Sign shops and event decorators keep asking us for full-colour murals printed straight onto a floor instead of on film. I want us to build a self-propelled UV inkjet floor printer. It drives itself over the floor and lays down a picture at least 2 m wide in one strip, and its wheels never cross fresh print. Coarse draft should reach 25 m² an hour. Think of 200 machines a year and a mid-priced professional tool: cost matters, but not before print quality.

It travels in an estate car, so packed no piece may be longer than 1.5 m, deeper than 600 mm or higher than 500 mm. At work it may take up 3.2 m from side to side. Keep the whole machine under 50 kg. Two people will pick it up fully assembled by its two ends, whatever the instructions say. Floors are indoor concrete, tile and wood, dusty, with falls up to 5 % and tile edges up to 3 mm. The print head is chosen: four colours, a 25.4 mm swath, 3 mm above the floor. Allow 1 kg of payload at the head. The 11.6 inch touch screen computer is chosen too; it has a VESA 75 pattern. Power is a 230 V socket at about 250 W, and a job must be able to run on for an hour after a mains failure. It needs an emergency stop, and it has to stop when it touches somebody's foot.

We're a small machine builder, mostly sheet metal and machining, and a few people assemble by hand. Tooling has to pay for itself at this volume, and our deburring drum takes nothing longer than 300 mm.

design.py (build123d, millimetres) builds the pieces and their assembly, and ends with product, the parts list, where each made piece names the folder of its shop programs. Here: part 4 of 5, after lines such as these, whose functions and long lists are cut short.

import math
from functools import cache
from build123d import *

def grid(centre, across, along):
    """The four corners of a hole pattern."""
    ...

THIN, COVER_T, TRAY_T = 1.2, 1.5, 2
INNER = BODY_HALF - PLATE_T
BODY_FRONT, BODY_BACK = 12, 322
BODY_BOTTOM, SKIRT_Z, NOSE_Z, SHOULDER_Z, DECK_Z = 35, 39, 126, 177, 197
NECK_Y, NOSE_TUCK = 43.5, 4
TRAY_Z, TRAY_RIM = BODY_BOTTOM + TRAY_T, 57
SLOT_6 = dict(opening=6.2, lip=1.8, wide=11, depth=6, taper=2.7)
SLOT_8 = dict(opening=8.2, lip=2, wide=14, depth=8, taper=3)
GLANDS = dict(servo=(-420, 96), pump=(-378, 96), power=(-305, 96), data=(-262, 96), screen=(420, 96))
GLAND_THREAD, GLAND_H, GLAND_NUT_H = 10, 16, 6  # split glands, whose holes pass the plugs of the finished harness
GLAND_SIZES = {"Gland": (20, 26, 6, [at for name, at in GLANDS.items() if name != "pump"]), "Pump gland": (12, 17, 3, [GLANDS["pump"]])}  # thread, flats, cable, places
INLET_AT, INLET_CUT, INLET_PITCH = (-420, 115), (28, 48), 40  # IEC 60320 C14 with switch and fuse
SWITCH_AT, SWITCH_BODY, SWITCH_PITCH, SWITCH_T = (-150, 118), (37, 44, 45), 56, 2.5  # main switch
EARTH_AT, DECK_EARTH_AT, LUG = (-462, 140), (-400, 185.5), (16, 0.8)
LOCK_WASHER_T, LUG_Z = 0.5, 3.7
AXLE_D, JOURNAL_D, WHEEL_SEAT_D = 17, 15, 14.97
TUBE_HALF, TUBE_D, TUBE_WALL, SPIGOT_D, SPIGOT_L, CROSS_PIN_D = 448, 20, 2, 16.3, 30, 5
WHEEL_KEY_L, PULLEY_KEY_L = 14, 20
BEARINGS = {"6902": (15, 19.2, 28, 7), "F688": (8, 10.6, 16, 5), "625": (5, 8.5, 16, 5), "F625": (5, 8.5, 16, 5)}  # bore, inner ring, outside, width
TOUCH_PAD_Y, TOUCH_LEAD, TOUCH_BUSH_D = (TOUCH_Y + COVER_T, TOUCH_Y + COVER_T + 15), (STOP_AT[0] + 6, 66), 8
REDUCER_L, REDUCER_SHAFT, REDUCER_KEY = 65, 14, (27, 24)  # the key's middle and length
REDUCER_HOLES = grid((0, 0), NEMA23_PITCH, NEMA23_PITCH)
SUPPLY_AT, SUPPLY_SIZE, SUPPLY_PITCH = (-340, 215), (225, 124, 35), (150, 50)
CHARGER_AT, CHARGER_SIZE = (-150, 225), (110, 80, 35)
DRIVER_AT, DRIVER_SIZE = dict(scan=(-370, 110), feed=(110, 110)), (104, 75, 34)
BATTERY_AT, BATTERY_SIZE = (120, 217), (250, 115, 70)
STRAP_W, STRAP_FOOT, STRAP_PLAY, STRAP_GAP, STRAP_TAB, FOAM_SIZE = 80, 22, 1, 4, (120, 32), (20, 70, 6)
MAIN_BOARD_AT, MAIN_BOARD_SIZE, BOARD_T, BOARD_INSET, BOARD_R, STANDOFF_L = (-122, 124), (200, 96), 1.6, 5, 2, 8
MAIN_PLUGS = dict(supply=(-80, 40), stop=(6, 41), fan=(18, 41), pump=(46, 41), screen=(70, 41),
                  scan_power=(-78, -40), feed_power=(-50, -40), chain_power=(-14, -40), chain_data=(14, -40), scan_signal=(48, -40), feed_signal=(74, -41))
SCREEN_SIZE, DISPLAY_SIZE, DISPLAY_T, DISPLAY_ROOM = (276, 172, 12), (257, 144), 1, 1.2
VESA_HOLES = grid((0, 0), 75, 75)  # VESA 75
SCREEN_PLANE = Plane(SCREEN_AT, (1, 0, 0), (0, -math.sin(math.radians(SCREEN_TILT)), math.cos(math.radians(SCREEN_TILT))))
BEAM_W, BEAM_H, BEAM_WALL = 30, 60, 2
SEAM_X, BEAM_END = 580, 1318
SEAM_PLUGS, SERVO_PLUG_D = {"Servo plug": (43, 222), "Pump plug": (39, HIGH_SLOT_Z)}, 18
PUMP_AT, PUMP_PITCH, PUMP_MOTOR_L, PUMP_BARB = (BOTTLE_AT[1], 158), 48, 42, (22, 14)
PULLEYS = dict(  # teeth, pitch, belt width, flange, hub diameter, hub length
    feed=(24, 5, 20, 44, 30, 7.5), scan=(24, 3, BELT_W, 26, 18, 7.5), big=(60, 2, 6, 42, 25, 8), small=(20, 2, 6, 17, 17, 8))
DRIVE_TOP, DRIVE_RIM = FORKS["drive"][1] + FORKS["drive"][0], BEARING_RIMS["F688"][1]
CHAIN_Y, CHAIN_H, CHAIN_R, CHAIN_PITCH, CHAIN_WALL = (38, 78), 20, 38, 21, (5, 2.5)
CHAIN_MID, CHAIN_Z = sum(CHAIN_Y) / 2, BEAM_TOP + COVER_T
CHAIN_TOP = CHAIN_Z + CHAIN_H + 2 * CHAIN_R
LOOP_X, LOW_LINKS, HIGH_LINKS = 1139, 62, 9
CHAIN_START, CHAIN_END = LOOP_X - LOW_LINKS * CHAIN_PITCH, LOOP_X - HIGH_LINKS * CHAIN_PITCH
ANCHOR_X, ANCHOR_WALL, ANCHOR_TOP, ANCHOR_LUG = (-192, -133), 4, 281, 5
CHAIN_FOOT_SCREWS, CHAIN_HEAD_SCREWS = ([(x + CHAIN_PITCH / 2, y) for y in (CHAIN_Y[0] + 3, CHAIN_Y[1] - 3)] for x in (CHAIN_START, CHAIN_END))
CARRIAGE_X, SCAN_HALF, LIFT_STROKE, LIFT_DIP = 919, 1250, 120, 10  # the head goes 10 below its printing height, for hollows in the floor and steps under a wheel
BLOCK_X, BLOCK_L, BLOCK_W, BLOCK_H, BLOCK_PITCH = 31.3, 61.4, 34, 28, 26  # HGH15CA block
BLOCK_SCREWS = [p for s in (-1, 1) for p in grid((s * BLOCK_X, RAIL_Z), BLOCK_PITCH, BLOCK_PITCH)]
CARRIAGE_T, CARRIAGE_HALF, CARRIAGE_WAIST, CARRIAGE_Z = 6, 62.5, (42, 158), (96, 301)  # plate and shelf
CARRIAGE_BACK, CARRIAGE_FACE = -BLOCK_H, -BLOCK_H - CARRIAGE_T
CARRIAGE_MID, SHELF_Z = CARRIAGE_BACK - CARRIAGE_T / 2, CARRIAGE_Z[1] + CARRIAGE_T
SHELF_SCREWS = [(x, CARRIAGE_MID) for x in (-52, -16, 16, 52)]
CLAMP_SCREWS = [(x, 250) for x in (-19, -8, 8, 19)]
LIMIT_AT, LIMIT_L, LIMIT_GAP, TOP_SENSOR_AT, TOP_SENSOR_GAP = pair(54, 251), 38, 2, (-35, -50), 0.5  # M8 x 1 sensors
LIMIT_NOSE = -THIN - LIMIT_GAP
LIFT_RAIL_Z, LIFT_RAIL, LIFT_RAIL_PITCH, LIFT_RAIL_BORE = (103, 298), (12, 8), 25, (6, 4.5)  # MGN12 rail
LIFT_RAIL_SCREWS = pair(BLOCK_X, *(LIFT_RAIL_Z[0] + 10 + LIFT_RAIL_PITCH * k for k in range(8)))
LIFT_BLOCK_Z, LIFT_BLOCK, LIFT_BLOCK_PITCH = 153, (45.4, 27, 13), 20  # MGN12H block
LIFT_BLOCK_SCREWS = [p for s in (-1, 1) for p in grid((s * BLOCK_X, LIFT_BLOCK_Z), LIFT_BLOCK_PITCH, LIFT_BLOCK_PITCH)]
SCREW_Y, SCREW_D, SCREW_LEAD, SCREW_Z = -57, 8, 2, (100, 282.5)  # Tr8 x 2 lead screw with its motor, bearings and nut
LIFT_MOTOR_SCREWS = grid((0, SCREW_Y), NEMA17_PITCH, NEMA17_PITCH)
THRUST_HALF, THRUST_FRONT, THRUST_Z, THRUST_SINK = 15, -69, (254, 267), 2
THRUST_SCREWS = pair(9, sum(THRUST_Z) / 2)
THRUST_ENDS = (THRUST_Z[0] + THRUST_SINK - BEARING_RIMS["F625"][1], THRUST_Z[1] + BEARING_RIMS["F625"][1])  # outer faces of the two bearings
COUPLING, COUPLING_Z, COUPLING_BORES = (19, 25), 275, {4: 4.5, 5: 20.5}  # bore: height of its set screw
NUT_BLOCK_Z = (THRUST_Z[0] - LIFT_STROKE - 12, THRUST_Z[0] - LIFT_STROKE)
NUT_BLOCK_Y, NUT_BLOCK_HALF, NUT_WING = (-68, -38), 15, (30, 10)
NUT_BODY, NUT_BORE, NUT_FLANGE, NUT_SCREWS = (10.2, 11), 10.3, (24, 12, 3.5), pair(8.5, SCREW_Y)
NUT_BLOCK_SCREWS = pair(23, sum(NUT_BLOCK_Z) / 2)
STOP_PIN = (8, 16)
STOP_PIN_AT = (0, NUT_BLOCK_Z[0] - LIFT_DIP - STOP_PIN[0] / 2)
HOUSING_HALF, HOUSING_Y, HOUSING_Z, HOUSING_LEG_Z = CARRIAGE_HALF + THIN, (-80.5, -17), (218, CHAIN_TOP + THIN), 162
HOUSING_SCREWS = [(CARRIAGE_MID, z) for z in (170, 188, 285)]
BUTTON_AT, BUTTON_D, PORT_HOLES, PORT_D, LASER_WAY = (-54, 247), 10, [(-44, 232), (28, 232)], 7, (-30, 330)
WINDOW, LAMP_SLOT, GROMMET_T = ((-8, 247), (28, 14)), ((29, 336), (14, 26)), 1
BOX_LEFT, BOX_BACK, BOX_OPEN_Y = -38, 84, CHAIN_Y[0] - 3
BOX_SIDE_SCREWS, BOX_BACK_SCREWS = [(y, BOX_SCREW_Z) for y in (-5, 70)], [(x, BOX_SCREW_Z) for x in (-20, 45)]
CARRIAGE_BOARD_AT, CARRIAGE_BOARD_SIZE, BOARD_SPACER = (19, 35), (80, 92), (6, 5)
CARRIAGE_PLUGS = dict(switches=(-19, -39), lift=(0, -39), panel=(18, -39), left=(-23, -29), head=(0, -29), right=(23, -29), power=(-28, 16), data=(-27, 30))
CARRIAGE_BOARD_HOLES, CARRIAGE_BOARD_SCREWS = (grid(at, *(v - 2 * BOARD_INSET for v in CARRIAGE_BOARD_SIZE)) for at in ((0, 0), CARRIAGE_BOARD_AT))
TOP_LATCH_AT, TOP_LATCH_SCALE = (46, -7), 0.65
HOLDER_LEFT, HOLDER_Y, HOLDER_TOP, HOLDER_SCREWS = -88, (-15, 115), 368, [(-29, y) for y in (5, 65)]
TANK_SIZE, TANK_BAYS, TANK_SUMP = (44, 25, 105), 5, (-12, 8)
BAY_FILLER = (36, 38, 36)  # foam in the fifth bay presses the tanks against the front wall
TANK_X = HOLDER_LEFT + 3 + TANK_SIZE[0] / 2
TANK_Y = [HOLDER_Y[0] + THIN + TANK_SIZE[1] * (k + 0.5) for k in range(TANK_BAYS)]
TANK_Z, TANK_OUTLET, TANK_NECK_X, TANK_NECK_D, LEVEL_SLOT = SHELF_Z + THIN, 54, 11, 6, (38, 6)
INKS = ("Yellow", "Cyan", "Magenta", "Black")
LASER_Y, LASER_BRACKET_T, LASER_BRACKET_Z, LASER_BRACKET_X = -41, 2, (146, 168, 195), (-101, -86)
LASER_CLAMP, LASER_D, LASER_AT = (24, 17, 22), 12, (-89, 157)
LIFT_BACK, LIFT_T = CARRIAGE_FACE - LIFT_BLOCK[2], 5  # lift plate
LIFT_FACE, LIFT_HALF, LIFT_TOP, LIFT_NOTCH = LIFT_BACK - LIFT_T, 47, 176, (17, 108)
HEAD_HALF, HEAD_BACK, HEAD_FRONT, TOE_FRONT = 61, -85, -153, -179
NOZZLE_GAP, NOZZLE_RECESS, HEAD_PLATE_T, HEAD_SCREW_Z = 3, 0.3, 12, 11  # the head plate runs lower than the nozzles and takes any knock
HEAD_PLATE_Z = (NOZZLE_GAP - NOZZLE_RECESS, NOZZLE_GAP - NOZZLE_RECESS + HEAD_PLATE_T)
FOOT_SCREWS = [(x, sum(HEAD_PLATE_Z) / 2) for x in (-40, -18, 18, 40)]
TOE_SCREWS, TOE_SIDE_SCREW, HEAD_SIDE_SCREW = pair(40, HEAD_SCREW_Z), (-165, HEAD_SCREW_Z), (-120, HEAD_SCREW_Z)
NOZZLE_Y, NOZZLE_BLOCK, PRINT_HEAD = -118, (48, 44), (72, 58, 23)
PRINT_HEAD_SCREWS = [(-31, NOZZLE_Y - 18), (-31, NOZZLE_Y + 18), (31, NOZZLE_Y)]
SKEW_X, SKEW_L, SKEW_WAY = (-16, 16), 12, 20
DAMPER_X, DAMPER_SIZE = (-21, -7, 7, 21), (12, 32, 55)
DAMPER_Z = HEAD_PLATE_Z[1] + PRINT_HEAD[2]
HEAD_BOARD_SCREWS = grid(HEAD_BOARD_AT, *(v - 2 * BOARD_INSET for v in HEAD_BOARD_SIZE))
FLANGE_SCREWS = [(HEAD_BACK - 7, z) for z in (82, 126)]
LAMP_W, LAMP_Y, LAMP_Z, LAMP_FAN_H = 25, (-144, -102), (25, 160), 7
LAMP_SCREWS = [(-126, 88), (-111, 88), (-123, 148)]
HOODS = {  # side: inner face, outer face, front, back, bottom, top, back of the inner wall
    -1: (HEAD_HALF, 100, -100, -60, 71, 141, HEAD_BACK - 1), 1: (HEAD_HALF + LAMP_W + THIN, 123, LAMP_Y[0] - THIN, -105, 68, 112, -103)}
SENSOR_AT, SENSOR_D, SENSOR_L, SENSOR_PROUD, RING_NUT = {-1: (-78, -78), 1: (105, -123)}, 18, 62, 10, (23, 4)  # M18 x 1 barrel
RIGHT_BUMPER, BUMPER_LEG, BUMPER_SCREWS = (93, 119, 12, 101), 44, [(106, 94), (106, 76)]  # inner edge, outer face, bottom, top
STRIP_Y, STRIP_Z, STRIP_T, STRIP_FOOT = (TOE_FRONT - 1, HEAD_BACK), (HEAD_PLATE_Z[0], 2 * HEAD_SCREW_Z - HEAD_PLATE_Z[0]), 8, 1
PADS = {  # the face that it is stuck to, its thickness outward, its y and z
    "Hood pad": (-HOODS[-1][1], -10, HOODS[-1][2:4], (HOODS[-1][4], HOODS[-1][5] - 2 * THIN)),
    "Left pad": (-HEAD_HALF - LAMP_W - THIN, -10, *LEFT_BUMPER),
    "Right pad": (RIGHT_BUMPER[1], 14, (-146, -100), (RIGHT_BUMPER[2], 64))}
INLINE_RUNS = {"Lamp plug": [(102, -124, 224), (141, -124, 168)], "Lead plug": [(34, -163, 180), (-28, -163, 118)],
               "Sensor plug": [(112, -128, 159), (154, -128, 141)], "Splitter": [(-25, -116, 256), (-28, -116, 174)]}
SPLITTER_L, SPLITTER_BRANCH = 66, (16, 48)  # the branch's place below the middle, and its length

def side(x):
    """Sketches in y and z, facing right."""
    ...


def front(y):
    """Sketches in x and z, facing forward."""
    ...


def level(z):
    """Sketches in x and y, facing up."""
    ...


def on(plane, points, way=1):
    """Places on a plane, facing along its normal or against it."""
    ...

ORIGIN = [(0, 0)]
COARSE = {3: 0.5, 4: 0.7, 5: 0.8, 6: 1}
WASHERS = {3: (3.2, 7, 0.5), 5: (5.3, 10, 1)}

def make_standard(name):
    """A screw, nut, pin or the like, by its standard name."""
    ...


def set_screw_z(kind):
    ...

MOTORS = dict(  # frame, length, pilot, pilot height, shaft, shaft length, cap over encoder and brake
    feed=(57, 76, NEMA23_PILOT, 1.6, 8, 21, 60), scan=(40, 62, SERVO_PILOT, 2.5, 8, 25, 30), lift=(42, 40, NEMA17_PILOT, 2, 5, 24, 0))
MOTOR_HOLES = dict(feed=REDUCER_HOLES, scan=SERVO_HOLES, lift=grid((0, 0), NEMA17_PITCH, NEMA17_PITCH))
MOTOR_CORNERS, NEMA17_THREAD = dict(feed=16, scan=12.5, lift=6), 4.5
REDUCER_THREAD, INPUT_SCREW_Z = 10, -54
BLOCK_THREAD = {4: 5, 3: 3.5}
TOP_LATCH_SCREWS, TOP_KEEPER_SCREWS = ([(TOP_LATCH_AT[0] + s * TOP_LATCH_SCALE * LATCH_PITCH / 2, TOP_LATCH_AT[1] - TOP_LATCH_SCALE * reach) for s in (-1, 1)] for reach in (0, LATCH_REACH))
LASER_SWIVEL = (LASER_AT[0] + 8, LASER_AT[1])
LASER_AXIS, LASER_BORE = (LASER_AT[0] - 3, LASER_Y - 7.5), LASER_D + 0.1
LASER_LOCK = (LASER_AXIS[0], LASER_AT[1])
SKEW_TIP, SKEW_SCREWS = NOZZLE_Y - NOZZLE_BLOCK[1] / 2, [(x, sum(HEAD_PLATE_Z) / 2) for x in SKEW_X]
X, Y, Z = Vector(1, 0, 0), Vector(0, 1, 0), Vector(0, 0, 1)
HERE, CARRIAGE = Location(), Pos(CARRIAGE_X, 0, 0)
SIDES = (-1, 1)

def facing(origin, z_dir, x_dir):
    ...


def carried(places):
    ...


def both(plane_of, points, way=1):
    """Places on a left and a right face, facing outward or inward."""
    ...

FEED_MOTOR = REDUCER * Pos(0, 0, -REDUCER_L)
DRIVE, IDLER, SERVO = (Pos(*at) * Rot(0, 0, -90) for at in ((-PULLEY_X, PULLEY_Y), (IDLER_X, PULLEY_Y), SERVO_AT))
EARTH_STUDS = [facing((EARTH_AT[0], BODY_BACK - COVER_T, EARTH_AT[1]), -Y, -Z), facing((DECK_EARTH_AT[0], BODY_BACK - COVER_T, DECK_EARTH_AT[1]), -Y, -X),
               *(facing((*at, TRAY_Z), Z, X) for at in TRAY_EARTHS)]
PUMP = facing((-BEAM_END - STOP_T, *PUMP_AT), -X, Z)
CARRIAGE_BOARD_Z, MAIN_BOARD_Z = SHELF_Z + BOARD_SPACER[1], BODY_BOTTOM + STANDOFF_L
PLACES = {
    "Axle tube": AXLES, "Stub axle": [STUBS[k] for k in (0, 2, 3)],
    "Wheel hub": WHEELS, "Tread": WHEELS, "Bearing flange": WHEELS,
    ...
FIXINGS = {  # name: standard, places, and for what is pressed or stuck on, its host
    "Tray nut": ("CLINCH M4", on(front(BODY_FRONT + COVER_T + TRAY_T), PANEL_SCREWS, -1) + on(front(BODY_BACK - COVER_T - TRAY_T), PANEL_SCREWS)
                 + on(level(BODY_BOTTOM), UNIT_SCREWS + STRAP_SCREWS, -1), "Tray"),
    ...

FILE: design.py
CARRIAGE_FIXINGS = {
    "Block screw": ("ISO7380 M4x10", on(front(CARRIAGE_FACE), BLOCK_SCREWS)),
    "Clamp screw": ("ISO7380 M3x30", on(front(CARRIAGE_FACE), CLAMP_SCREWS)),
    "Stop pin": ("ISO2338 {}x{}".format(*STOP_PIN), on(front(CARRIAGE_BACK), [STOP_PIN_AT]), "Carriage plate"),
    "Lift rail screw": ("ISO4762 M3x8", on(front(CARRIAGE_FACE - LIFT_RAIL[1] + LIFT_RAIL_BORE[1]), LIFT_RAIL_SCREWS)),
    "Thrust screw": ("ISO7380 M4x16", on(front(CARRIAGE_BACK), THRUST_SCREWS, -1)),
    "Thrust nut": ("ISO10511 M5", on(level(THRUST_ENDS[1]), [(0, SCREW_Y)])),
    "Coupling screw": ("ISO4026 M4x6", [on(front(SCREW_Y - bore / 2 - 6), [(0, COUPLING_Z + z)])[0] for bore, z in COUPLING_BORES.items()]),
    "Lift motor screw": ("ISO4762 M3x10", on(level(CARRIAGE_Z[1]), LIFT_MOTOR_SCREWS, -1)),
    "Shelf screw": ("ISO4762 M3x12", on(level(SHELF_Z), SHELF_SCREWS)),
    "Lock nut": ("ISO4035 M8x1", on(front(CARRIAGE_FACE), LIMIT_AT) + on(level(SHELF_Z), [TOP_SENSOR_AT])),
    "Holder screw": ("ISO7380 M3x6", on(level(TANK_Z), HOLDER_SCREWS)),
    "Carriage board screw": ("ISO7380 M3x12", on(level(CARRIAGE_BOARD_Z + BOARD_T), CARRIAGE_BOARD_SCREWS)),
    "Box nut": ("CLINCH M3", on(level(CHAIN_TOP), TOP_LATCH_SCREWS, -1), "Board box"),
    "Box screw": ("ISO7380 M3x6", on(side(HOUSING_HALF), BOX_SIDE_SCREWS) + on(front(BOX_BACK + THIN), BOX_BACK_SCREWS, -1)),
    "Chain head screw": ("ISO7380 M3x8", on(level(HOUSING_Z[1]), [(x - CARRIAGE_X, y) for x, y in CHAIN_HEAD_SCREWS])),
    "Housing nut": ("CLINCH M3", on(level(CHAIN_TOP), TOP_KEEPER_SCREWS, -1), "Housing"),
    "Housing screw": ("ISO7380 M3x8", on(side(-HOUSING_HALF - LASER_BRACKET_T), HOUSING_SCREWS[:2], -1) + on(side(-HOUSING_HALF), HOUSING_SCREWS[2:], -1) + on(side(HOUSING_HALF), HOUSING_SCREWS)),
    "Top latch screw": ("ISO7380 M3x6", on(level(HOUSING_Z[1] + 1.5), TOP_LATCH_SCREWS + TOP_KEEPER_SCREWS)),
    "Swivel screw": ("ISO4762 M3x8", on(front(LASER_Y + LASER_BRACKET_T), [LASER_SWIVEL], -1)),
    "Laser set screw": ("ISO4026 M3x4", on(front(LASER_AXIS[1] - LASER_D / 2 - 4), [LASER_LOCK])),
}
HEAD_FIXINGS = {
    "Lift block screw": ("ISO7380 M3x8", on(front(LIFT_FACE), LIFT_BLOCK_SCREWS)),
    "Lead nut screw": ("ISO4762 M3x10", on(level(NUT_BLOCK_Z[0] - NUT_FLANGE[2]), NUT_SCREWS, -1)),
    "Nut block screw": ("ISO4762 M4x14", on(front(LIFT_FACE - NUT_WING[1]), NUT_BLOCK_SCREWS)),
    "Foot screw": ("ISO7380 M4x16", on(front(LIFT_BACK), FOOT_SCREWS, -1)),
    "Print head washer": ("ISO7089 M3", on(level(HEAD_PLATE_Z[1] + 4), PRINT_HEAD_SCREWS)),
    "Print head screw": ("ISO4762 M3x10", on(level(HEAD_PLATE_Z[1] + 4 + WASHERS[3][2]), PRINT_HEAD_SCREWS)),
    "Skew screw": (f"ISO4026 M4x{SKEW_L}", on(front(SKEW_TIP - SKEW_L), SKEW_SCREWS)),
    "Back nut": ("CLINCH M3", both(lambda s: side(s * (HEAD_HALF - 2 * THIN)), FLANGE_SCREWS, -1), "Head back"),
    "Back standoff": ("STANDOFF M3x8", on(front(HEAD_BACK), HEAD_BOARD_SCREWS), "Head back"),
    "Firing board screw": ("ISO7380 M3x6", on(front(HEAD_BACK - STANDOFF_L - BOARD_T), HEAD_BOARD_SCREWS)),
    "Lamp nut": ("CLINCH M3", both(lambda s: side(s * (HEAD_HALF - THIN)), LAMP_SCREWS, -1), "Head box"),
    "Head box screw": ("ISO7380 M3x8", on(side(HEAD_HALF), FLANGE_SCREWS) + on(front(TOE_FRONT), TOE_SCREWS)),
    "Strip screw": ("ISO7380 M3x10", both(lambda s: side(s * (HEAD_HALF + STRIP_FOOT)), [HEAD_SIDE_SCREW, TOE_SIDE_SCREW])),
    "Hood screw": ("ISO7380 M3x8", on(side(-HEAD_HALF - THIN), FLANGE_SCREWS, -1)),
    "Left lamp screw": ("ISO7380 M3x30", on(side(-HEAD_HALF - LAMP_W - THIN), LAMP_SCREWS[:2], -1) + on(side(-HEAD_HALF - LAMP_W), LAMP_SCREWS[2:], -1)),
    "Right lamp screw": ("ISO7380 M3x35", on(side(HEAD_HALF + LAMP_W + 2 * THIN), LAMP_SCREWS[:2]) + on(side(HEAD_HALF + LAMP_W + THIN), LAMP_SCREWS[2:])),
    "Right bumper nut": ("CLINCH M3", on(front(HOODS[1][2] + 2 * THIN), BUMPER_SCREWS, -1), "Right bumper"),
    "Bumper screw": ("ISO7380 M3x6", on(front(HOODS[1][2]), BUMPER_SCREWS)),
}
FIXINGS |= {name: (standard, carried(places), *host) for name, (standard, places, *host) in (CARRIAGE_FIXINGS | HEAD_FIXINGS).items()}
PLACES |= {name: places for name, (_, places, *_) in FIXINGS.items()}


def in_line(name):
    """The middle of a straight stretch of a lead."""
    a, b = (Vector(*p) for p in INLINE_RUNS[name])
    return CARRIAGE * facing((a + b) / 2, b - a, (b - a).cross(Y))


def at_seam(name):
    """A plug behind the left seam, where a lead parts when the wing comes off."""
    return facing((-SEAM_X, *SEAM_PLUGS[name]), X, Y)


def placed(name, piece):
    return [place * piece for place in PLACES[name]]


def fixings(name):
    return placed(name, make_standard(FIXINGS[name][0]))


# Parts list, bodies and order of assembly

def every(*names):
    """All copies of these pieces."""
    return [f"{name}-{k + 1}" for name in names for k in range(len(PLACES.get(name, [HERE])))]


def some(name, *numbers):
    return [f"{name}-{k}" for k in numbers]


def made(material, finish, *names):
    return {name: {"folder": name.lower().replace(" ", "_"), "material": material, "finish": finish} for name in names}


def bought(what, material, finish, grams, *threads):
    return {"bought": what, "material": material, "finish": finish, "grams": grams, **({"threads": [t for group in threads for t in group]} if threads else {})}


def thread(d, plane, points, depth, male=False, pitch=None):
    """Threads that go in from a face, against its normal."""
    return [{"male": male, "d": d, "pitch": pitch or COARSE[d], "from": list(plane.from_local_coords(p)), "to": list(plane.offset(-depth).from_local_coords(p))} for p in points]


def timing_pulley(kind, bore, grams):
    teeth, pitch, width, _, hub, _ = PULLEYS[kind]
    return bought(f"timing pulley {teeth} teeth, {pitch} mm pitch, {width} wide, bore {bore}", ALUMINIUM, "aluminium", grams, thread(4, side(hub / 2), [(0, set_screw_z(kind))], (hub - bore) / 2))


def motor(what, kind, case, grams, rotor, rotor_grams):
    threads = [thread(3, level(0), MOTOR_HOLES[kind], NEMA17_THREAD)] if kind == "lift" else []
    return {case: bought(what, "steel", "black paint", grams, *threads), rotor: bought(what, "steel", "steel", rotor_grams)}


def latch(what, k, body, grip, keeper):
    return {body: bought(what, "steel", "zinc steel", round(50 * k**3)), grip: bought(what, "PVC", "#c8203c plastic", round(4 * k**3)), keeper: bought(what, "steel", "zinc steel", round(8 * k**3))}


def flanged_bearing(use, size, grams):
    bore, _, outside, width = BEARINGS[size]
    what = f"flanged ball bearing {size}-2RS, {bore} x {outside} x {width}"
    return {f"{use} inner ring": bought(what, "steel", "steel", 1), f"{use} outer ring": bought(what, "steel", "steel", grams - 1)}


def slot_nut(series):
    slot = SLOT_8 if series == 8 else SLOT_6
    return bought(f"sliding T-slot nut M5, slot {series}", "steel", "zinc steel", series - 4, thread(5, level(-slot["lip"]), ORIGIN, slot["depth"] - 0.8 - slot["lip"]))


def ring_nut(d, high, grams, pitch=1):
    return bought(f"ring nut M{d} x {pitch}", "PA6", "black plastic", grams, thread(d, level(high), ORIGIN, high, pitch=pitch))


ALUMINIUM, SHEET_ALUMINIUM, PROFILE, STAINLESS, STEEL_SHEET = "aluminium 6061-T6", "aluminium 5052-H32", "aluminium 6063-T6", "stainless steel 304", "steel DC01"
CHARCOAL, BLACK = "#26282c paint", "#1c1c1e paint"
SCAN_GUIDE, LIFT_GUIDE = "linear guide HG15, rail and HGH15CA block", "linear guide MGN12, rail and MGN12H block"
GEARBOX, LEAD_SCREW = "planetary reducer 20:1 for NEMA 23, 15 arcmin", "lead screw Tr8 x 2, end machined, with flanged nut"
CHAIN, TOUCH_SCREEN = "cable chain 15 x 30, R38, with end links", "touch screen computer 11.6 inch, six cores, 12 V 12 W"
BRIGHT_SCREWS = ("Panel screw", "Latch screw", "Guide screw", "Rest screw", "Top latch screw", "Splice screw")
UV_LAMP = "UV LED lamp 395 nm, 24 V 30 W, with fan and thermal cut-out"

PIECES = {
    **made(ALUMINIUM, "black anodised", "Left end plate", "Right end plate", "Shelf", "Head plate", "Wheel hub", "Axle washer", "Bearing flange", "Station arm"),
    **made(PROFILE, "black anodised", "Beam seat", "Rear member"),
    **made(PROFILE, "aluminium", "Middle beam", "Left wing", "Right wing", "Beam bracket"),
    **made(SHEET_ALUMINIUM, CHARCOAL, "Tray", "Nose", "Back panel", "Deck", "Hatch", "Screen stand", "Battery strap", "Service bracket", "Jar holder", "Touch rail"),
    **made(ALUMINIUM, "aluminium", "Wheel spacer", "Feed spacer", "Pulley spacer", "Idler spacer", "Thrust spacer", "Feed plate", "Latch pad", "Keeper pad", "Idler fork", "Drive fork",
           "Shaft spacer", "Servo plate", "Carriage plate", "Clamp block", "Clamp plate", "Thrust block", "Laser clamp", "Lift plate", "Nut block"),
    **made("steel C45", "blackened steel", "Drive stub", "Stub axle"),
    **made("mild steel S235", "zinc steel", "Axle tube", "Splice plate"),
    **made(STEEL_SHEET, "zinc steel", "Limit flag"), **made(STEEL_SHEET, "blackened steel", "Bearing cover"),
    **made("stainless steel 303", "stainless steel", "Drive shaft", "Idler pin"),
    **made("TPU", "#a81e2a plastic", "Tread"),
    **made("mild steel S235", "blackened steel", "Stop plate"),
    **made(STAINLESS, "stainless steel", "Chain rest", "Chain guide", "Head box", "Toe cover", "Head back", "Left hood"),
    **made(STEEL_SHEET, "#1478b4 paint", "Housing", "Laser bracket"),
    **made(STEEL_SHEET, "#1e96a8 paint", "Lamp cover"),
    **made(STEEL_SHEET, BLACK, "Pulley cover", "Board box", "Tank holder", "Right hood", "Left bumper", "Right bumper"),
    **made("PA12", "black plastic", "Belt guard", "Chain anchor"),
    **made("FR4", "green", "Main board", "Carriage board"),
    **{name: {"bought": standard} | ({"finish": "zinc steel"} if name in BRIGHT_SCREWS else {}) for name, (standard, *_) in FIXINGS.items()},
    # clinch parts in stainless sheet are of the hardened kind that is made for it
    **{name: {"bought": FIXINGS[name][0], "material": "hardened stainless steel", "finish": "stainless steel"} for name in ("Lamp nut", "Back nut", "Back standoff")},
    **{f"{use} {ring} ring": {"bought": f"BEARING {size}"} for use, size in (("Axle", "6902"), ("Idler", "625")) for ring in ("inner", "outer")},
    **flanged_bearing("Drive", "F688", 4), **flanged_bearing("Thrust", "F625", 5),
    "Cross pin": bought(f"slotted spring pin ISO 8752 {CROSS_PIN_D} x {TUBE_D}", "steel", "blackened steel", 2),
    "Wheel key": bought(f"parallel key DIN 6885 A 5 x 5 x {WHEEL_KEY_L}", "steel", "steel", 2),
    "Pulley key": bought(f"parallel key DIN 6885 A 5 x 5 x {PULLEY_KEY_L}", "steel", "steel", 4),
    "Support ring": bought("shim ring DIN 988 22 x 28 x 1", "steel", "steel", 2),
    **{name: bought(f"split cable gland M{d} x 1.5", "PA6", "black plastic", d / 2, thread(d, level(0), ORIGIN, GLAND_THREAD, True, 1.5)) for name, (d, *_) in GLAND_SIZES.items()},
    **{f"{name} nut": ring_nut(d, GLAND_NUT_H, 2, 1.5) for name, (d, *_) in GLAND_SIZES.items()},
    "Idler shim": bought("shim ring 5 x 8 x 1", "steel", "steel", 0.3),
    "Seat nut": slot_nut(6), "Member nut": slot_nut(6), "Slot nut": slot_nut(8),
    "Axle pulley": timing_pulley("feed", AXLE_D, 68), "Feed pulley": timing_pulley("feed", REDUCER_SHAFT, 73),
    "Scan pulley": timing_pulley("scan", 8, 21), "Big pulley": timing_pulley("big", 8, 36), "Small pulley": timing_pulley("small", 8, 6),
    "Idler pulley": bought("timing idler 24 teeth, 3 mm pitch, 15 wide, for two 625 bearings", ALUMINIUM, "aluminium", 11),
    "Feed belt": bought("toothed belt 295-5M-20", "rubber", "black rubber", 23),
    "Servo belt": bought("toothed belt 220-2GT-6", "rubber", "black rubber", 2),
    "Scan belt": bought("toothed belt 3M-15, polyurethane with steel cords, cut to length", "TPU", "black rubber", 230),
    "Reducer": bought(GEARBOX, "steel", "steel", 620, thread(5, level(0), REDUCER_HOLES, REDUCER_THREAD), thread(4, level(-REDUCER_L), REDUCER_HOLES, -REDUCER_THREAD)),
    "Reducer output": bought(GEARBOX, "steel", "steel", 250), "Reducer input": bought(GEARBOX, "steel", "steel", 40, thread(4, side(10), [(0, INPUT_SCREW_Z)], 6)),
    **motor("closed-loop stepper motor NEMA 23, 1.2 N m, 3 A, with encoder and 1 N m power-off brake, 24 V 0.3 A", "feed", "Feed motor", 1050, "Feed rotor", 250),
    **motor("servo motor 40 mm, 24 V 100 W, 0.32 N m, 3000 rpm, with encoder", "scan", "Servo", 400, "Servo rotor", 110),
    **motor("stepper motor NEMA 17, 0.4 N m, 1.2 A", "lift", "Lift motor", 210, "Lift rotor", 70),
    "Power supply": bought("power supply 100-240 V AC to 24 V DC, 450 W, with fan", "aluminium", "aluminium", 850, thread(4, level(0), grid((0, 0), *SUPPLY_PITCH), -6)),
    "Charger": bought("DC backup module with step-up lithium charger, regulated 24 V 25 A", "aluminium", "black paint", 280),
    "Servo driver": bought("servo driver 24 V, 6 A, 10 A peak, with a separate logic supply and an RS-422 A/B encoder output", "aluminium", "black paint", 260),
    "Stepper driver": bought("closed-loop stepper driver 24 V, 5 A, with a separate logic supply and a brake output fed by the motor's supply", "aluminium", "black paint", 260),
    "Battery": bought("lithium battery pack 25.2 V 20 Ah with protection board, 30 A fuse and thermistor", "PVC", "#2a5caa plastic", 3000),
    "Battery pad": bought("self-adhesive foam pad {} x {} x {}".format(*FOAM_SIZE), "foam", "black rubber", 1),
    "Cleaning pump": bought("peristaltic pump 24 V 5 W", "PA6", "white plastic", 110),
    "Waste bottle": bought("waste ink jar 90 ml, vented", "HDPE", "white plastic", 14),
    "Suction cap": bought("capping top for the print head, rubber lip on a sprung base", "PP", "black plastic", 30),
    "Wiper": bought("print head wiper, rubber blade in a holder", "PP", "black plastic", 6),
    "Main switch": bought("two-pole rocker circuit breaker, 80 V DC 20 A", "PA6 V0", "black plastic", 130),
    "Servo plug": bought("round inline connector for motor and encoder, 10 A", "PA6", "black plastic", 35),
    **dict.fromkeys(("Pump plug", "Sensor plug"), bought("small two-pole round inline connector, 3 A", "PVC", "black plastic", 2)),
    "Plug clip": bought(f"self-adhesive cable clip {SERVO_PLUG_D} mm", "PA6", "black plastic", 2),
    "Splitter": bought("moulded sensor splitter M8, 3 A", "TPU", "black plastic", 12),
    "Grommet": bought("rectangular edge grommet 14 x 26", "silicone", "white plastic", 0.5),
    "Bay filler": bought("self-adhesive foam block {} x {} x {}".format(*BAY_FILLER), "foam", "black rubber", 2),
    "Lock washer": bought("toothed lock washer DIN 6798 A 4.3", "steel", "zinc steel", 0.2), "Earth lug": bought("ring terminal M4 for 1.5 mm2", "copper", "nickel", 0.7),
    "Cable bush": bought("snap bushing 13 mm", "PA6", "black plastic", 0.5),
    "Lead bush": bought(f"snap bushing {TOUCH_BUSH_D} mm", "PA6", "black plastic", 0.3),
    "Touch pad": bought("self-adhesive foam switch pad, 24 V, normally closed, made to size", "foam", "black rubber", 120),
    "Lamp plug": bought("two-pole latching inline connector, 3 A", "PA6", "white plastic", 3), "Lead plug": bought("two-pole round inline connector, 3 A", "PVC", "black plastic", 4),
    "Fan": bought("fan 60 x 15, 24 V 2 W", "PBT-GF30", "black plastic", 35),
    "Mains inlet": bought("mains inlet IEC C14 with switch and 6.3 A slow fuse, 250 V", "PA6 V0", "black plastic", 28),
    "Stop button": bought("emergency stop button 22 mm, latching, 24 V 3 A", "PA6", "#c8201e plastic", 45, thread(22, level(0), ORIGIN, 14, True, 1)),
    "Stop button nut": ring_nut(22, 6, 2), "Flush button nut": ring_nut(BUTTON_D, 2.5, 0.3), "Sensor nut": ring_nut(SENSOR_D, RING_NUT[1], 1),
    "Screen": bought(TOUCH_SCREEN, "ABS", "black plastic", 720, thread(4, level(0), VESA_HOLES, -6)), "Display": bought(TOUCH_SCREEN, "glass", "#b4c3d2 plastic", 90),
    **latch("toggle latch 180 kg with keeper", 1, "Latch", "Latch grip", "Keeper"),
    **latch("toggle latch 50 kg with keeper", TOP_LATCH_SCALE, "Top latch", "Top latch grip", "Top keeper"),
    "Middle rail": bought(SCAN_GUIDE, "steel", "steel", 1680), "Wing rail": bought(SCAN_GUIDE, "steel", "steel", 1070),
    "Scan block": bought(SCAN_GUIDE, "steel", "steel", 180, thread(4, level(BLOCK_H), grid((0, 0), BLOCK_PITCH, BLOCK_PITCH), BLOCK_THREAD[4])),
    "Lift rail": bought(LIFT_GUIDE, "steel", "steel", 127),
    "Lift block": bought(LIFT_GUIDE, "steel", "steel", 54, thread(3, level(LIFT_BLOCK[2]), grid((0, 0), LIFT_BLOCK_PITCH, LIFT_BLOCK_PITCH), BLOCK_THREAD[3])),
    "Chain run": bought(CHAIN, "PA6", "#1a1a1a plastic", 480, thread(3, level(CHAIN_Z), CHAIN_FOOT_SCREWS, -8)),
    "Chain loop": bought(CHAIN, "PA6", "#1a1a1a plastic", 105, thread(3, level(CHAIN_TOP), CHAIN_HEAD_SCREWS, 8)),
    "Lead screw": bought(LEAD_SCREW, "stainless steel", "steel", 58, thread(5, level(COUPLING_Z), ORIGIN, COUPLING_Z - THRUST_Z[1], True)), "Lead nut": bought(LEAD_SCREW, "brass", "brass", 9),
    "Coupling": bought("beam coupling 4 to 5 mm", "aluminium", "aluminium", 16, *(thread(4, front(-COUPLING[0] / 2), [(0, z)], (COUPLING[0] - bore) / 2) for bore, z in COUPLING_BORES.items())),
    **{name: bought(f"inductive proximity sensor M8, {reach}, 24 V, NPN open collector, normally closed", "brass", "nickel", 14, thread(8, level(LIMIT_L), ORIGIN, LIMIT_L, True, 1))
       for name, reach in (("Limit sensor", "4 mm on steel"), ("Top sensor", "2 mm on all metals"))},
    "Board spacer": bought("spacer 3.2 x 6 x 5", "PA6", "white plastic", 0.1),
    "Flush button": bought("flat push button 10 mm, 24 V 1 A", "stainless steel", "chrome", 6, thread(BUTTON_D, level(0), ORIGIN, 9, True, 1)),
    "Ink tank": bought("UV ink tank 90 ml, opaque, filled", "HDPE", "#1e1e20 plastic", 115),
    **{f"{ink} stopper": bought("vented tank stopper", "silicone", f"{colour} plastic", 0.6) for ink, colour in zip(INKS, ("#e6c814", "#28a0d2", "#b4326e", "#202020"))},
    "Laser": bought("cross-line laser module 650 nm, 5 V 5 mW", "brass", "black paint", 18),
    "Print head": bought("piezo print head, 4 channels, 25.4 mm swath, 42 V", "PPS-GF40", "black plastic", 85),
    "Damper": bought("UV ink damper with pressure-regulating valve, which holds back the tank's head of ink", "PP", "#303030 plastic", 14),
    "Firing board": bought("firing board matched to the print head, with an RS-422 A/B encoder input, 24 V 25 W", "FR4", "#1e7832 plastic", 70),
    "Left lamp": bought(UV_LAMP, "aluminium", "aluminium", 210), "Right lamp": bought(UV_LAMP, "aluminium", "black anodised", 210), "Lamp fan": bought(UV_LAMP, "PBT-GF30", "black plastic", 8),
    "Height sensor": bought("ultrasonic distance sensor M18, 24 V, 30 to 300 mm", "PBT-GF30", "black plastic", 30, thread(SENSOR_D, level(SENSOR_L), ORIGIN, SENSOR_L, True, 1)),
    "Collision strip": bought("switching edge 8 high on a screw-on foot, 24 V", "rubber EPDM", "black rubber", 11),
    **{name: bought("self-adhesive foam switch pad, 24 V, made to size", "foam", "black rubber", 12) for name in PADS},
}


def wheel_set(*numbers):
    return [copy for name in ("Wheel hub", "Tread", "Wheel spacer", "Axle washer", "Wheel key", "Wheel screw", "Axle inner ring", "Cross pin") for copy in some(name, *numbers)]


STUB_COPIES = ["Stub axle-1", "Drive stub-1", "Stub axle-2", "Stub axle-3"]
BODIES = {
    "chassis": [],
    "front axle": wheel_set(1, 2) + STUB_COPIES[:2] + ["Axle tube-1"] + every("Pulley key", "Axle pulley", "Axle set screw"),
    "rear axle": wheel_set(3, 4) + STUB_COPIES[2:] + ["Axle tube-2"],
    "reducer output": every("Reducer output", "Feed pulley", "Feed set screw"),
    "feed rotor": every("Feed rotor", "Reducer input", "Input set screw"),
    "drive shaft": every("Drive shaft", "Shaft spacer", "Pulley spacer", "Drive inner ring", "Scan pulley", "Big pulley") + some("Drive set screw", 1, 2),
    "servo rotor": every("Servo rotor", "Small pulley") + some("Drive set screw", 3),
    "idler": every("Idler pulley", "Idler outer ring"),
    "carriage": every("Scan block", "Carriage plate", "Shelf", "Clamp block", "Clamp plate", "Thrust block", "Thrust outer ring", "Housing", "Board box", "Tank holder", "Laser bracket",
                      "Laser clamp", "Laser", "Lift rail", "Lift motor", "Limit sensor", "Top sensor", "Board spacer", "Carriage board", "Flush button", "Flush button nut", "Top latch", "Top latch grip",
                      "Top keeper", "Ink tank", "Chain loop", "Cable bush", "Grommet", "Bay filler", *(f"{ink} stopper" for ink in INKS), *(name for name in CARRIAGE_FIXINGS if name not in ("Thrust nut", "Coupling screw"))),
    "lead screw": every("Lead screw", "Thrust inner ring", "Thrust spacer", "Thrust nut", "Coupling", "Coupling screw", "Lift rotor"),
    "head": every("Lift block", "Lift plate", "Nut block", "Lead nut", "Head plate", "Head box", "Toe cover", "Head back", "Lamp cover", "Left hood", "Right hood", "Left bumper", "Right bumper",
                  "Print head", "Damper", "Firing board", "Left lamp", "Right lamp", "Lamp fan", "Height sensor", "Sensor nut", "Collision strip", *PADS, *INLINE_RUNS, *HEAD_FIXINGS),
}


def joined(how, first, second):
    """Each copy of the first piece to its own copy of the second, or to the only one."""
    hosts = every(second)
    return [[copy, hosts[k % len(hosts)], how] for k, copy in enumerate(every(first))]


JOINS = [
    *(join for name, (standard, _, *host) in FIXINGS.items() if host for join in joined("press", name, *host)),
    ["Buffer-1", "Station arm-1", "glue"], ["Buffer-2", "Stop plate-1", "glue"],
    *joined("overmould", "Tread", "Wheel hub"),
    *([copy, stub, "press"] for k, stub in enumerate(STUB_COPIES) for copy in (f"Axle inner ring-{k + 1}", f"Cross pin-{k + 1}", f"Axle tube-{k // 2 + 1}")),
    *joined("press", "Drive outer ring", "Drive fork"), *joined("press", "Idler outer ring", "Idler pulley"), *joined("press", "Thrust outer ring", "Thrust block"),
    *joined("press", "Cable bush", "Shelf"),
    *joined("press", "Lead bush", "Back panel"), *joined("glue", "Touch pad", "Touch rail"),
    *joined("glue", "Battery pad", "Battery strap"), *joined("press", "Damper", "Print head"), *joined("rests", "Ink tank", "Tank holder"),
    *([f"{ink} stopper-1", tank, "press"] for ink, tank in zip(INKS, every("Ink tank"))),
    *joined("rests", "Waste bottle", "Service bracket"), *joined("glue", "Bay filler", "Tank holder"), *joined("glue", "Plug clip", "Middle beam"), *joined("clamp", "Plug clip", "Servo plug"),
    *joined("glue", "Hood pad", "Left hood"), *joined("glue", "Left pad", "Left bumper"), *joined("glue", "Right pad", "Right bumper"),
]


def put(copies, way=None, travel=60):
    """One step; a piece's name stands for all its copies."""
    copies = [c for name in ([copies] if isinstance(copies, str) else copies) for c in (every(name) if name in PIECES else [name])]
    return [{"put": copies} | ({"from": list(way), "travel": travel} if way else {})]


def drive_in(name, *numbers, beyond=2):
    """Fixings go in along their own axes, one step for each direction."""
    standard, places, *_ = FIXINGS[name]
    ways = {}
    for k in numbers or range(1, len(places) + 1):
        ways.setdefault(tuple(round(v, 3) + 0 for v in Plane(places[k - 1]).z_dir), []).append(f"{name}-{k}")
    return [{"put": copies, "from": list(way), "travel": round(make_standard(standard).bounding_box().size.Z + beyond)} for way, copies in ways.items()]


def group(name, steps, way, travel):
    return [{"group": name, "steps": steps}, *put("@" + name, way, travel)]


def laid(name, how):
    return [{"put": every(name), "in_place": how}]


def bearing(use, k, way):
    return put([f"{use} inner ring-{k}", f"{use} outer ring-{k}"], way, 45)


def slot_nuts(low, high, way):
    """The sliding nuts of one length of the beam go in from its end."""
    return put([f"Slot nut-{k + 1}" for k, place in enumerate(PLACES["Slot nut"]) if low < place.position.X < high], way, high - low + 20)


def earth_steps(k, way):
    return drive_in("Earth stud", k) + [step for copy in (f"Lock washer-{k}", f"Earth nut-{2 * k - 1}", f"Earth lug-{k}", f"Earth nut-{2 * k}") for step in put(copy, way, 30)]


def axle_steps(k):
    left, right = STUB_COPIES[2 * k - 2:2 * k]
    return put(f"Axle tube-{k}") + put(left, -X) + put(right, X) + drive_in("Cross pin", 2 * k - 1, 2 * k)


def wheel_steps(k):
    """The tread is injection moulded onto its hub; "poured" stands for that"""
    out = X * (1 if k % 2 == 0 else -1)
    ring, cover = (put(f"{name}-{k // 2}", out, 45) if out == X else [] for name in ("Support ring", "Bearing cover"))
    return [*put(f"Bearing flange-{k}", out, 45), *ring, *bearing("Axle", k, out), *cover, *drive_in("Flange screw", *range(4 * k - 3, 4 * k + 1)),
            *put(f"Wheel spacer-{k}", out), *put(f"Wheel key-{k}", Z, 20),
            *group(f"wheel {k}", put(f"Wheel hub-{k}") + [{"put": [f"Tread-{k}"], "in_place": "poured"}], out, 50), *put(f"Axle washer-{k}", out, 30), *drive_in("Wheel screw", k)]


def wing_steps(s):
    name = "Left wing" if s < 0 else "Right wing"
    return group(name.lower(), put(name) + slot_nuts(*sorted((s * SEAM_X, s * BEAM_END)), s * X), s * X, 40)


def sensor_steps(k):
    return [*group(f"height sensor {k}", put(f"Height sensor-{k}") + put(f"Sensor nut-{k}", Z, 25), Z, 70), *put(f"Sensor nut-{k + 2}", -Z, 60)]


ORDER = [
    # frame and axles
    *put("Tray"), *drive_in("Tray nut"), *put("Tray standoff", -Z, 12), *(step for k in range(3, 7) for step in earth_steps(k, Z)), *put("Left end plate", -X),
    *group("seat", put("Beam seat") + put("Seat nut", X, 2 * INNER), X, 60), *group("member", put("Rear member") + put("Member nut", X, 2 * INNER), X, 60),
    *group("driven axle", axle_steps(1) + put("Pulley key", Z, 20) + put("Axle pulley", X, 100) + drive_in("Axle set screw"), X, 1100), *group("idle axle", axle_steps(2), X, 1100),
    *put("Right end plate", X), *put("Feed spacer", Z, 120), *drive_in("Frame screw"), *drive_in("Tab screw"), *drive_in("Front washer"), *drive_in("Front screw"),
    # feed drive; its belt is threaded over the axle's end and in through the end plate, before the flange closes that hole
    *group("feed drive", [*put("Feed plate"), *put(["Reducer", "Reducer output", "Reducer input"], -X), *drive_in("Reducer screw"), *put(["Feed motor", "Feed rotor"], -X),
                          *drive_in("Feed motor screw", beyond=128), *drive_in("Input set screw", beyond=30), *put("Feed pulley", X), *drive_in("Feed set screw")], -X, 120),
    *laid("Feed belt", "threaded"), *drive_in("Feed plate screw", beyond=200),
    *(step for k in range(1, 5) for step in wheel_steps(k)),
    # electrics and covers
    *put(["Power supply", "Charger", "Servo driver", "Stepper driver", "Battery", "Main board"], Z, 180), *group("strap", put("Battery strap") + put("Battery pad", -Z), Z, 180),
    *drive_in("Supply screw"), *drive_in("Unit screw"), *drive_in("Main board screw"),
    {"put": every("Nose"), "path": [[0, 0, -NOSE_TUCK - 1], [0, -80, 0]]},
    *group("back", [*put("Back panel"), *drive_in("Inlet nut"), *put(["Mains inlet", "Main switch"], Y), *drive_in("Inlet screw"), *drive_in("Switch screw"), *put("Fan", -Y),
                    *drive_in("Fan screw"), *drive_in("Fan nut"), *earth_steps(1, -Y), *put("Lead bush", Y, 20)], Y, 120),
    *group("touch rail", put("Touch rail") + put("Touch pad", Y), Y, 60),
    *drive_in("Panel screw"), *drive_in("Member washer"), *drive_in("Member screw"),
    *group("top", [*put("Deck"), *drive_in("Deck nut"), *put(list(GLAND_SIZES), -Z, 20), *put(["Gland nut", "Pump gland nut"], Z, 20), *earth_steps(2, -Y)], Z, 60), *drive_in("Deck screw"),
    # beam
    *put("Beam bracket", Z), *drive_in("Seat screw"),
    *group("middle beam", [*put("Middle beam"), *slot_nuts(-SEAM_X, SEAM_X, X), *drive_in("Seam dowel"), *drive_in("Corner dowel"), *put("Splice plate", -Z, 20), *drive_in("Splice screw", 1, 2, 5, 6)], -Y, 60),
    *drive_in("Bracket screw"),
    *wing_steps(-1), *wing_steps(1), *put("Latch pad", Z), *put("Keeper pad", Z), *drive_in("Pad screw"),
    *(step for k in (1, 2) for step in put([f"Latch-{k}", f"Latch grip-{k}", f"Keeper-{k}"], Z)), *drive_in("Latch screw"), *drive_in("Splice screw", 3, 4, 7, 8),
    *put("Middle rail", -Y), *put("Wing rail", -Y), *drive_in("Rail screw"), *put("Scan block", X, 480),
    *group("station", [*put("Station arm"), *group("station floor", put("Service bracket") + drive_in("Cap nut"), X, 30), *put("Jar holder", X), *drive_in("Station screw"),
                       *put(["Suction cap", "Wiper"], Z, 40), *drive_in("Cap screw"), *put("Waste bottle", Z, 45), *put("Cleaning pump", -X), *drive_in("Pump screw")], -X, 160),
    *put("Stop plate", X), *drive_in("Stop screw"), *drive_in("End screw"), *put("Buffer-1", X, 20), *put("Buffer-2", -X, 20), *put("Limit flag", Z, 20), *drive_in("Flag screw"),
    # scan drive; the short belt is laid round its two loose pulleys, and the three go onto their shafts together
    *group("idler", [*put("Idler fork"), *group("idler wheel", put("Idler pulley") + bearing("Idler", 1, -Z) + put("Idler spacer", Z) + bearing("Idler", 2, Z), -Y, 50), *put("Idler shim", -Y, 40),
                     *put("Idler pin", Z), *put("Idler clip", Y, 15), *drive_in("Tension screw", beyond=12)], X, 80),
    *group("scan drive", [*put("Drive fork"), *put("Scan pulley", -Y), *put("Pulley spacer-1", -Z), *put("Pulley spacer-2", Z), *bearing("Drive", 1, -Z), *bearing("Drive", 2, Z), *put("Drive shaft", -Z, 80), *drive_in("Drive set screw", 1),
                          *put("Shaft spacer", Z), *group("servo", [*put("Servo plate"), *put(["Servo", "Servo rotor"], -Z), *drive_in("Servo screw", beyond=90), *drive_in("Servo nut")], Z, 130), *drive_in("Servo plate screw"),
                          *group("belt stage", put(["Big pulley", "Small pulley"]) + laid("Servo belt", "threaded"), Z, 30), *drive_in("Drive set screw", 2), *drive_in("Drive set screw", 3),
                          *put("Belt guard", Z), *drive_in("Guard screw")], -X, 80),
    *drive_in("Fork screw"), *laid("Scan belt", "threaded"), *put("Pulley cover-1", -X), *put("Pulley cover-2", X), *drive_in("Pulley cover screw"),
    *group("servo lead", put("Servo plug") + put("Plug clip", X), Y, 60), *put("Pump plug", Y),
    *put("Chain rest", Z, 30), *put("Chain guide", Z, 30), *drive_in("Guide screw"), *drive_in("Rest screw"),
    # carriage and lift
    *put("Carriage plate", -Y), *drive_in("Block screw"), *put("Clamp block", Z, 90), *put("Clamp plate", Z, 90), *drive_in("Clamp screw"), *drive_in("Stop pin"),
    *put("Lift rail", -Y), *drive_in("Lift rail screw"), *put("Lift block", Z, 180), *put("Lift plate", -Y), *drive_in("Lift block screw"),
    *group("screw", [*put("Thrust block"), *bearing("Thrust", 1, -Z), *put("Thrust spacer", Z), *bearing("Thrust", 2, Z), *group("spindle", [*put(["Lead screw", "Lead nut"]), *put("Nut block", Z, 170), *drive_in("Lead nut screw")], -Z, 40),
                     *drive_in("Thrust nut", beyond=12), *put("Coupling", Z)], -Y, 60),
    *drive_in("Thrust screw"), *drive_in("Nut block screw"),
    *group("lift drive", [*put("Shelf"), *put("Cable bush", Z), *put(["Lift motor", "Lift rotor"], Z), *drive_in("Lift motor screw")], Z, 40), *drive_in("Shelf screw"), *drive_in("Coupling screw", beyond=20),
    *put("Limit sensor", -Y), *put("Top sensor", Z), *put(some("Lock nut", 1, 2), -Y, 25), *put("Lock nut-3", Z, 45),
    *put("Tank holder", Z), *drive_in("Holder screw"), *put("Bay filler", Z), *put("Board spacer", Z), *put("Carriage board", Z), *drive_in("Carriage board screw"),
    # cable chain and covers
    *group("box", put("Board box") + drive_in("Box nut"), Z, 80), *drive_in("Box screw"),
    {"put": every("Chain run", "Chain loop"), "in_place": "threaded"}, *put("Chain anchor", -X), *drive_in("Anchor screw"), *drive_in("Chain foot screw"), *drive_in("Chain head screw"),
    *group("blue cover", [*put("Housing"), *drive_in("Housing nut"), *put("Grommet", -Y, 10), *put("Flush button", -Y), *put("Flush button nut", Y, 25)], -Y, 90),
    *group("pointer", [*put("Laser clamp"), *put("Laser", Z), *drive_in("Laser set screw"), *put("Laser bracket", Y), *drive_in("Swivel screw")], -X, 40), *drive_in("Housing screw"),
    *put(["Top latch", "Top latch grip", "Top keeper"], Z), *drive_in("Top latch screw"), *(step for tank in every("Ink tank") for step in put(tank, Z, 80)), *put([f"{ink} stopper" for ink in INKS], Z, 20),
    # head
    *group("head", [
        *put("Head plate"), *put("Print head", Z), *drive_in("Print head washer"), *drive_in("Print head screw"), *drive_in("Skew screw"), *put("Damper", Z),
        *group("firing", [*put("Head back"), *drive_in("Back nut"), *put("Back standoff", Y, 12), *put("Firing board", -Y), *drive_in("Firing board screw")], Z, 120),
        *group("head cover", put("Head box") + drive_in("Lamp nut"), Z, 220), *put("Toe cover", -Y), *drive_in("Head box screw"),
        *put("Collision strip-1", -X), *put("Collision strip-2", X), *drive_in("Strip screw"),
        *put("Left hood", -X), *drive_in("Hood screw"), *put("Hood pad", -X),
        *put(["Right lamp", "Lamp fan-2"], X), *put("Lamp cover", X), *put("Right hood", X), *drive_in("Right lamp screw"), *sensor_steps(1), *sensor_steps(2),
        *group("right guard", [*put("Right bumper"), *drive_in("Right bumper nut"), *put("Right pad", X)], -Z, 60), *drive_in("Bumper screw"),
        *put(["Left lamp", "Lamp fan-1"], -X), *group("left guard", put("Left bumper") + put("Left pad", -X), -X, 60), *drive_in("Left lamp screw")], -Y, 80),
    *drive_in("Foot screw"), *put(list(INLINE_RUNS), -Y),
    # screen
    *group("console", [*put("Screen stand"), *drive_in("Stand nut"), *put(["Screen", "Display"], SCREEN_PLANE.z_dir), *drive_in("Screen screw"), *put("Hatch", -Z), *drive_in("Stand screw"),
                       *put("Stop button", Z), *put("Stop button nut", -Z)], Z, 150),
    *drive_in("Hatch screw"),
]

# Cables and tubes

def cable(d, finish="black rubber", radius=None, **legs):
    """A cable through corners on each body in turn, rounded to five diameters or as far as there is room."""
    corners = [(body, Vector(*p) + (0 if body == "chassis" else CARRIAGE_X) * X) for body, points in legs.items() for p in points]
    runs = [b - a for (_, a), (_, b) in zip(corners, corners[1:])]
    wants = [0, *((radius or 5 * d) * math.tan(math.radians(a.get_angle(b) / 2)) for a, b in zip(runs, runs[1:])), 0]
    room = [min(1, run.length / (a + b + 1e-9)) for run, a, b in zip(runs, wants, wants[1:])]
    through = [(*corners[0], runs[0])]
    for k, (body, corner) in enumerate(corners[1:-1], 1):
        for run, way in ((runs[k - 1], -1), (runs[k], 1)):
            point = corner + run.normalized() * way * wants[k] * min(room[k - 1:k + 1])
            if min((point - p).length for p in (through[-1][1], corners[-1][1])) > d / 2:
                through.append((body, point, run))
    through.append((*corners[-1], runs[-1]))
    return {"d": d, "finish": finish, "through": [[body, [round(v, 1) for v in p], [round(v, 3) for v in run.normalized()]] for body, p, run in through]}


def hanging(d, finish="black rubber", **legs):
    """A loose lead, in the widest curves that its corners allow."""
    return cable(d, finish, 500, **legs)


def rise(point, z):
    """From a socket straight up."""
    return [point, (*point[:2], z)]


def drop(point, z):
    return rise(point, z)[::-1]


def main_plug(name):
    return *(a + b for a, b in zip(MAIN_BOARD_AT, MAIN_PLUGS[name])), MAIN_BOARD_Z + BOARD_T + 5


def main_terminal(name, way, shift=0):
    """Into the mouth of a screw terminal and away from the board's edge."""
    x, y, z = main_plug(name)
    return [(x + shift, y, z), (x + shift, y + 18 * way, z)]


def carriage_plug(name, shift=0):
    x, y = (a + b for a, b in zip(CARRIAGE_BOARD_AT, CARRIAGE_PLUGS[name]))
    return x + shift, y, CARRIAGE_BOARD_Z + BOARD_T + 2


def unit_terminal(at, size, shift):
    return at[0] + shift, at[1] + 5 - size[1] / 2, TRAY_Z + size[2] / 2


def driver_terminal(axis, shift):
    return unit_terminal(DRIVER_AT[axis], DRIVER_SIZE, shift)


def supply_terminal(shift):
    return SUPPLY_AT[0] + 8 - SUPPLY_SIZE[0] / 2, SUPPLY_AT[1] + shift, TRAY_Z + SUPPLY_SIZE[2] / 2


def inlet_tab(u, v):
    x, z = INLET_AT[0] + u, INLET_AT[1] + v
    return [(x, BODY_BACK - 22, z), (x, BODY_BACK - 42, z)]


def charger_terminal(shift):
    return unit_terminal(CHARGER_AT, CHARGER_SIZE, shift)


def switch_tab(pole, end):
    x, y, z = SWITCH_AT[0] + 9 * pole, BODY_BACK - SWITCH_BODY[2], SWITCH_AT[1] + 13 * end
    return [(x, y, z), (x, y - 35, z)]


def battery_lead(y, z):
    x = BATTERY_AT[0] - BATTERY_SIZE[0] / 2
    return [(x, y, z), (x - 60, y, z)]


def tray_lug(k, z):
    """Out of an earth lug's barrel on the tray, and up."""
    x, y, low = LUGS[k + 2]
    return [(x, y, low), *rise((x + 10, y, low), z)]


def through_gland(name, low, high):
    return [(*GLANDS[name], z) for z in (low, DECK_Z - 12, high)]


def through_chain(d, y, start, plug):
    """Up through the anchor's floor, along the lower run, round the loop and down onto the carriage board."""
    low, x = CHAIN_Z + CHAIN_H / 2, LOOP_X - CARRIAGE_X
    lead = cable(d, chassis=[*start, (ANCHOR_X[0] - 30, y, low - 40), (CHAIN_START - 5, y, low), (CHAIN_START + 30, y, low)])
    turns = [math.radians(a) for a in range(0, 181, 45)]
    lead["through"] += [["carriage", [round(LOOP_X + CHAIN_R * math.sin(a), 1), y, round(low + CHAIN_R * (1 - math.cos(a)), 1)], [round(math.cos(a), 3), 0, round(math.sin(a), 3)]] for a in turns]
    lead["through"] += cable(d, carriage=[(x - 30, y, low + 2 * CHAIN_R), *drop((carriage_plug(plug)[0], y, carriage_plug(plug)[2]), low + 2 * CHAIN_R)])["through"]
    return lead


def out_of_slot(plug, shift, across, z):
    """From a plug of the carriage board past the lift motor and out at the top of the housing's slot, above the lifted head's back wall."""
    x = LAMP_SLOT[0][0] + across
    return [*rise(carriage_plug(plug, shift), z), (x, HOUSING_Y[1] - 6, z), (x, HOUSING_Y[0], z), (x, HOUSING_Y[0] - 24, z)]


def button_wire(s, finish):
    """Out of the housing's window, up its face and in again through the slot."""
    (x, z), (across, _), face = BUTTON_AT, LAMP_SLOT[0], HOUSING_Y[0]
    z += 1.5 * s
    return cable(1.5, finish, carriage=[(x, face + 16, z), (x, face + 23, z), (x + 13, face + 23, z), (x + 13, face + 6, z), (-14, face + 6, z), (-2, face - 2.4, z), (12, face - 2.4, 280 + 3 * s),
                                        *rise((across + 1.5 * s, face - 2.4, 305), 330), (across + 1.5 * s, -20, 330), *drop(carriage_plug("panel", s - 2), 330)])


def ink_tube(k):
    y, z, lane = TANK_Y[k], TANK_Z + TANK_OUTLET, 4 * k
    return hanging(4, carriage=[(TANK_X + TANK_SIZE[0] / 2 + 3, y, z), (lane - 24, y, z), (lane - 26, -22, 376), (lane - 32, -60, 400), (lane - 10, -94, 362), (lane + 24, -108, 315), (lane + 36, -114, 262)],
                   head=[(DAMPER_X[k] * 0.7 + 22, -120, 228), (DAMPER_X[k] + 12, NOZZLE_Y, 185), *drop((DAMPER_X[k], NOZZLE_Y, DAMPER_Z + DAMPER_SIZE[2] + 8), 130)])


def along_wing(name, slot_z):
    """Through a plug at the left seam and on along a rear slot of the wing."""
    y, z = SEAM_PLUGS[name]
    return [(-500, y, z), (-660, y, z), (-700, y, slot_z), (-760, BEAM_W - 4.5, slot_z), (-1170, BEAM_W - 4.5, slot_z), (-1220, 45, slot_z)]


def pump_barb(s):
    """From a barb of the pump, straight out."""
    return [tuple((PUMP * Pos(0, s * (PUMP_BARB[0] + out), PUMP_BARB[1])).position) for out in (0, 14)]


def on_pad(name, y, end):
    """A point on the lower or the upper edge of a switch pad."""
    face, thick, _, zs = PADS[name]
    return face + thick / 2, y, zs[end]


SCREEN_PLUG = tuple(SCREEN_PLANE.from_local_coords((SCREEN_SIZE[0] / 2 + 24, 0, 7)))
FEED_PLUG = FEED_MOTOR * Pos(0, MOTORS["feed"][0] / 2 + 6, 6 - MOTORS["feed"][1] - MOTORS["feed"][6])
SERVO_PLUG = tuple((SERVO * Pos(0, MOTORS["scan"][0] / 2 + 6, DRIVE_TOP + 6 - MOTORS["scan"][1] - MOTORS["scan"][6])).position)
LIFT_PLUG = (0, SCREW_Y + MOTORS["lift"][0] / 2 + 6, SHELF_Z + MOTORS["lift"][1] - 6)
LUGS = PANEL_LUG, DECK_LUG, *_ = [tuple((stud * Pos(LUG[0], 0, LUG_Z + LUG[1] / 2)).position) for stud in EARTH_STUDS]
SENSOR_TAILS = {s: (*SENSOR_AT[s], HOODS[s][5] + SENSOR_PROUD + 5) for s in SIDES}
LAMP_TAILS = {s: (s * (HEAD_HALF + LAMP_W / 2), LAMP_Y[1] - 8, LAMP_Z[1] + LAMP_FAN_H) for s in SIDES}
STRIP_TAILS = {s: (s * (HEAD_HALF + STRIP_T / 2), HEAD_BACK, HEAD_SCREW_Z) for s in SIDES}
STRIP_LEAD_Y, STRIP_LEAD_TOP = -96, 80
SPLITTER_ENDS = [[tuple((CARRIAGE.inverse() * in_line("Splitter") * Pos(at + way * out)).position) for out in (0, 8)]
                 for at, way in ((Z * -SPLITTER_L / 2, -Z), (Z * SPLITTER_L / 2, Z), (Z * SPLITTER_BRANCH[0] - X * SPLITTER_BRANCH[1], -2 * X))]
LIMIT_TAIL_Y = LIMIT_NOSE - LIMIT_L - 5
EARTH, PLUS = "#8fb428 plastic", "#c8201e plastic"

#   mains 100-240 V, 5.1 A at most: fused and switched inlet -> power supply; earth -> its own stud on the tray, and from three more, one wire to a lug,
#     to the supply's case, back panel and deck; nose and hatch are bonded through the masked seats of their screws
#   24 V, 14.8 A rated and 18 A at the scan's peak: power supply (18.7 A) or battery -> backup module (25 A) -> main board, all in 2.5 mm2. Charging takes what is left.
#     The main switch has one pole in the battery's lead and one in the module's output: off, it leaves nothing live and nothing drains the pack
#     2 A fuse: screen 0.55 A, fan 0.1 A, pump 0.2 A, the drivers' logic and encoders 0.2 A, stop loop and controller 0.05 A
#     3 A fuse, through the chain: firing board 1.05 A behind 1.5 A, sensors and controller 0.15 A, the sensors behind 0.25 A
#   24 V drives, through two 16 A stop relays in series, the second bridged by a precharge resistor; 12.5 A rated, 15.7 A peak
#     10 A fuse: servo driver 6 A, 9.2 A at 120 N. 5 A fuse: stepper driver 3 A, feed brake 0.3 A
#     5 A fuse, through the chain: lift driver 0.7 A, two lamps of 1.25 A behind 2 A each
#   12 V, 2 A: main board -> screen. 5 V, 1 A: carriage board -> laser. 3.3 V: a regulator on each board
# Drivers and inputs
#   scan servo and its encoder: servo driver, one hybrid cable through a gland, a plug at the seam and the wing's rear slot
#   carriage position: the servo driver's A/B output, 2.4 microns a count, -> main board -> chain -> carriage board -> firing board, which fires by it
#   main board and carriage board: an RS-485 link through the chain, with a TVS array behind the plug at each end
#   feed stepper with its brake and encoder: stepper driver, two cables. Both drivers take step and direction from the main board
#   lift stepper: A4988 on the carriage board. Lamps and laser: MOSFETs there. Pump: MOSFET on the main board
#   two limit sensors, top sensor, flush button, two height sensors, collision strips and pads: inputs of the carriage board
#   limit sensors, strips and pads also pull a halt wire in the chain, which stops the scan's step timer at once: from 400 mm/s the carriage
#     brakes in 5 mm. Only at creeping speed does the controller pass the left flag, on its way to the cap
#   stop button and touch pad, both normally closed: in series with both relays' coils. The controller brakes the axes, and 0.2 s later the relays drop by themselves; the drive rail
#     is measured, so a welded contact is found. Screen, logic and both encoders stay on and keep the position
#   print head: two flat cables from the firing board, whose data comes from the screen through the chain
CABLES = [
    cable(2.5, "#7a4a28 plastic", chassis=[*inlet_tab(-7, 10), *drop(supply_terminal(45), INLET_AT[1] + 10)]),
    cable(2.5, "#2864c8 plastic", chassis=[*inlet_tab(7, 10), *drop(supply_terminal(35), INLET_AT[1] + 10)]),
    cable(2.5, EARTH, chassis=[*inlet_tab(0, -14), (-446, 230, INLET_AT[1] - 14), *tray_lug(0, INLET_AT[1] - 14)[::-1]]),
    cable(2.5, EARTH, chassis=[*tray_lug(1, 84), (-452, 150, 84), *drop(supply_terminal(25), 84)]),
    cable(2.5, EARTH, chassis=[*tray_lug(2, 92), (-466, 150, 92), *drop(PANEL_LUG, 92)]),
    cable(2.5, EARTH, chassis=[*tray_lug(3, 140), (-446, 280, 140), (-440, 288, DECK_LUG[2]), (DECK_LUG[0] - 16, *DECK_LUG[1:]), DECK_LUG]),
    cable(4, PLUS, chassis=[*rise(supply_terminal(-35), 112), *drop(charger_terminal(-35), 112)]),
    cable(4, chassis=[*rise(supply_terminal(-25), 104), *drop(charger_terminal(-45), 104)]),
    cable(4, PLUS, chassis=[*battery_lead(171, 98), *switch_tab(1, -1)[::-1]]),
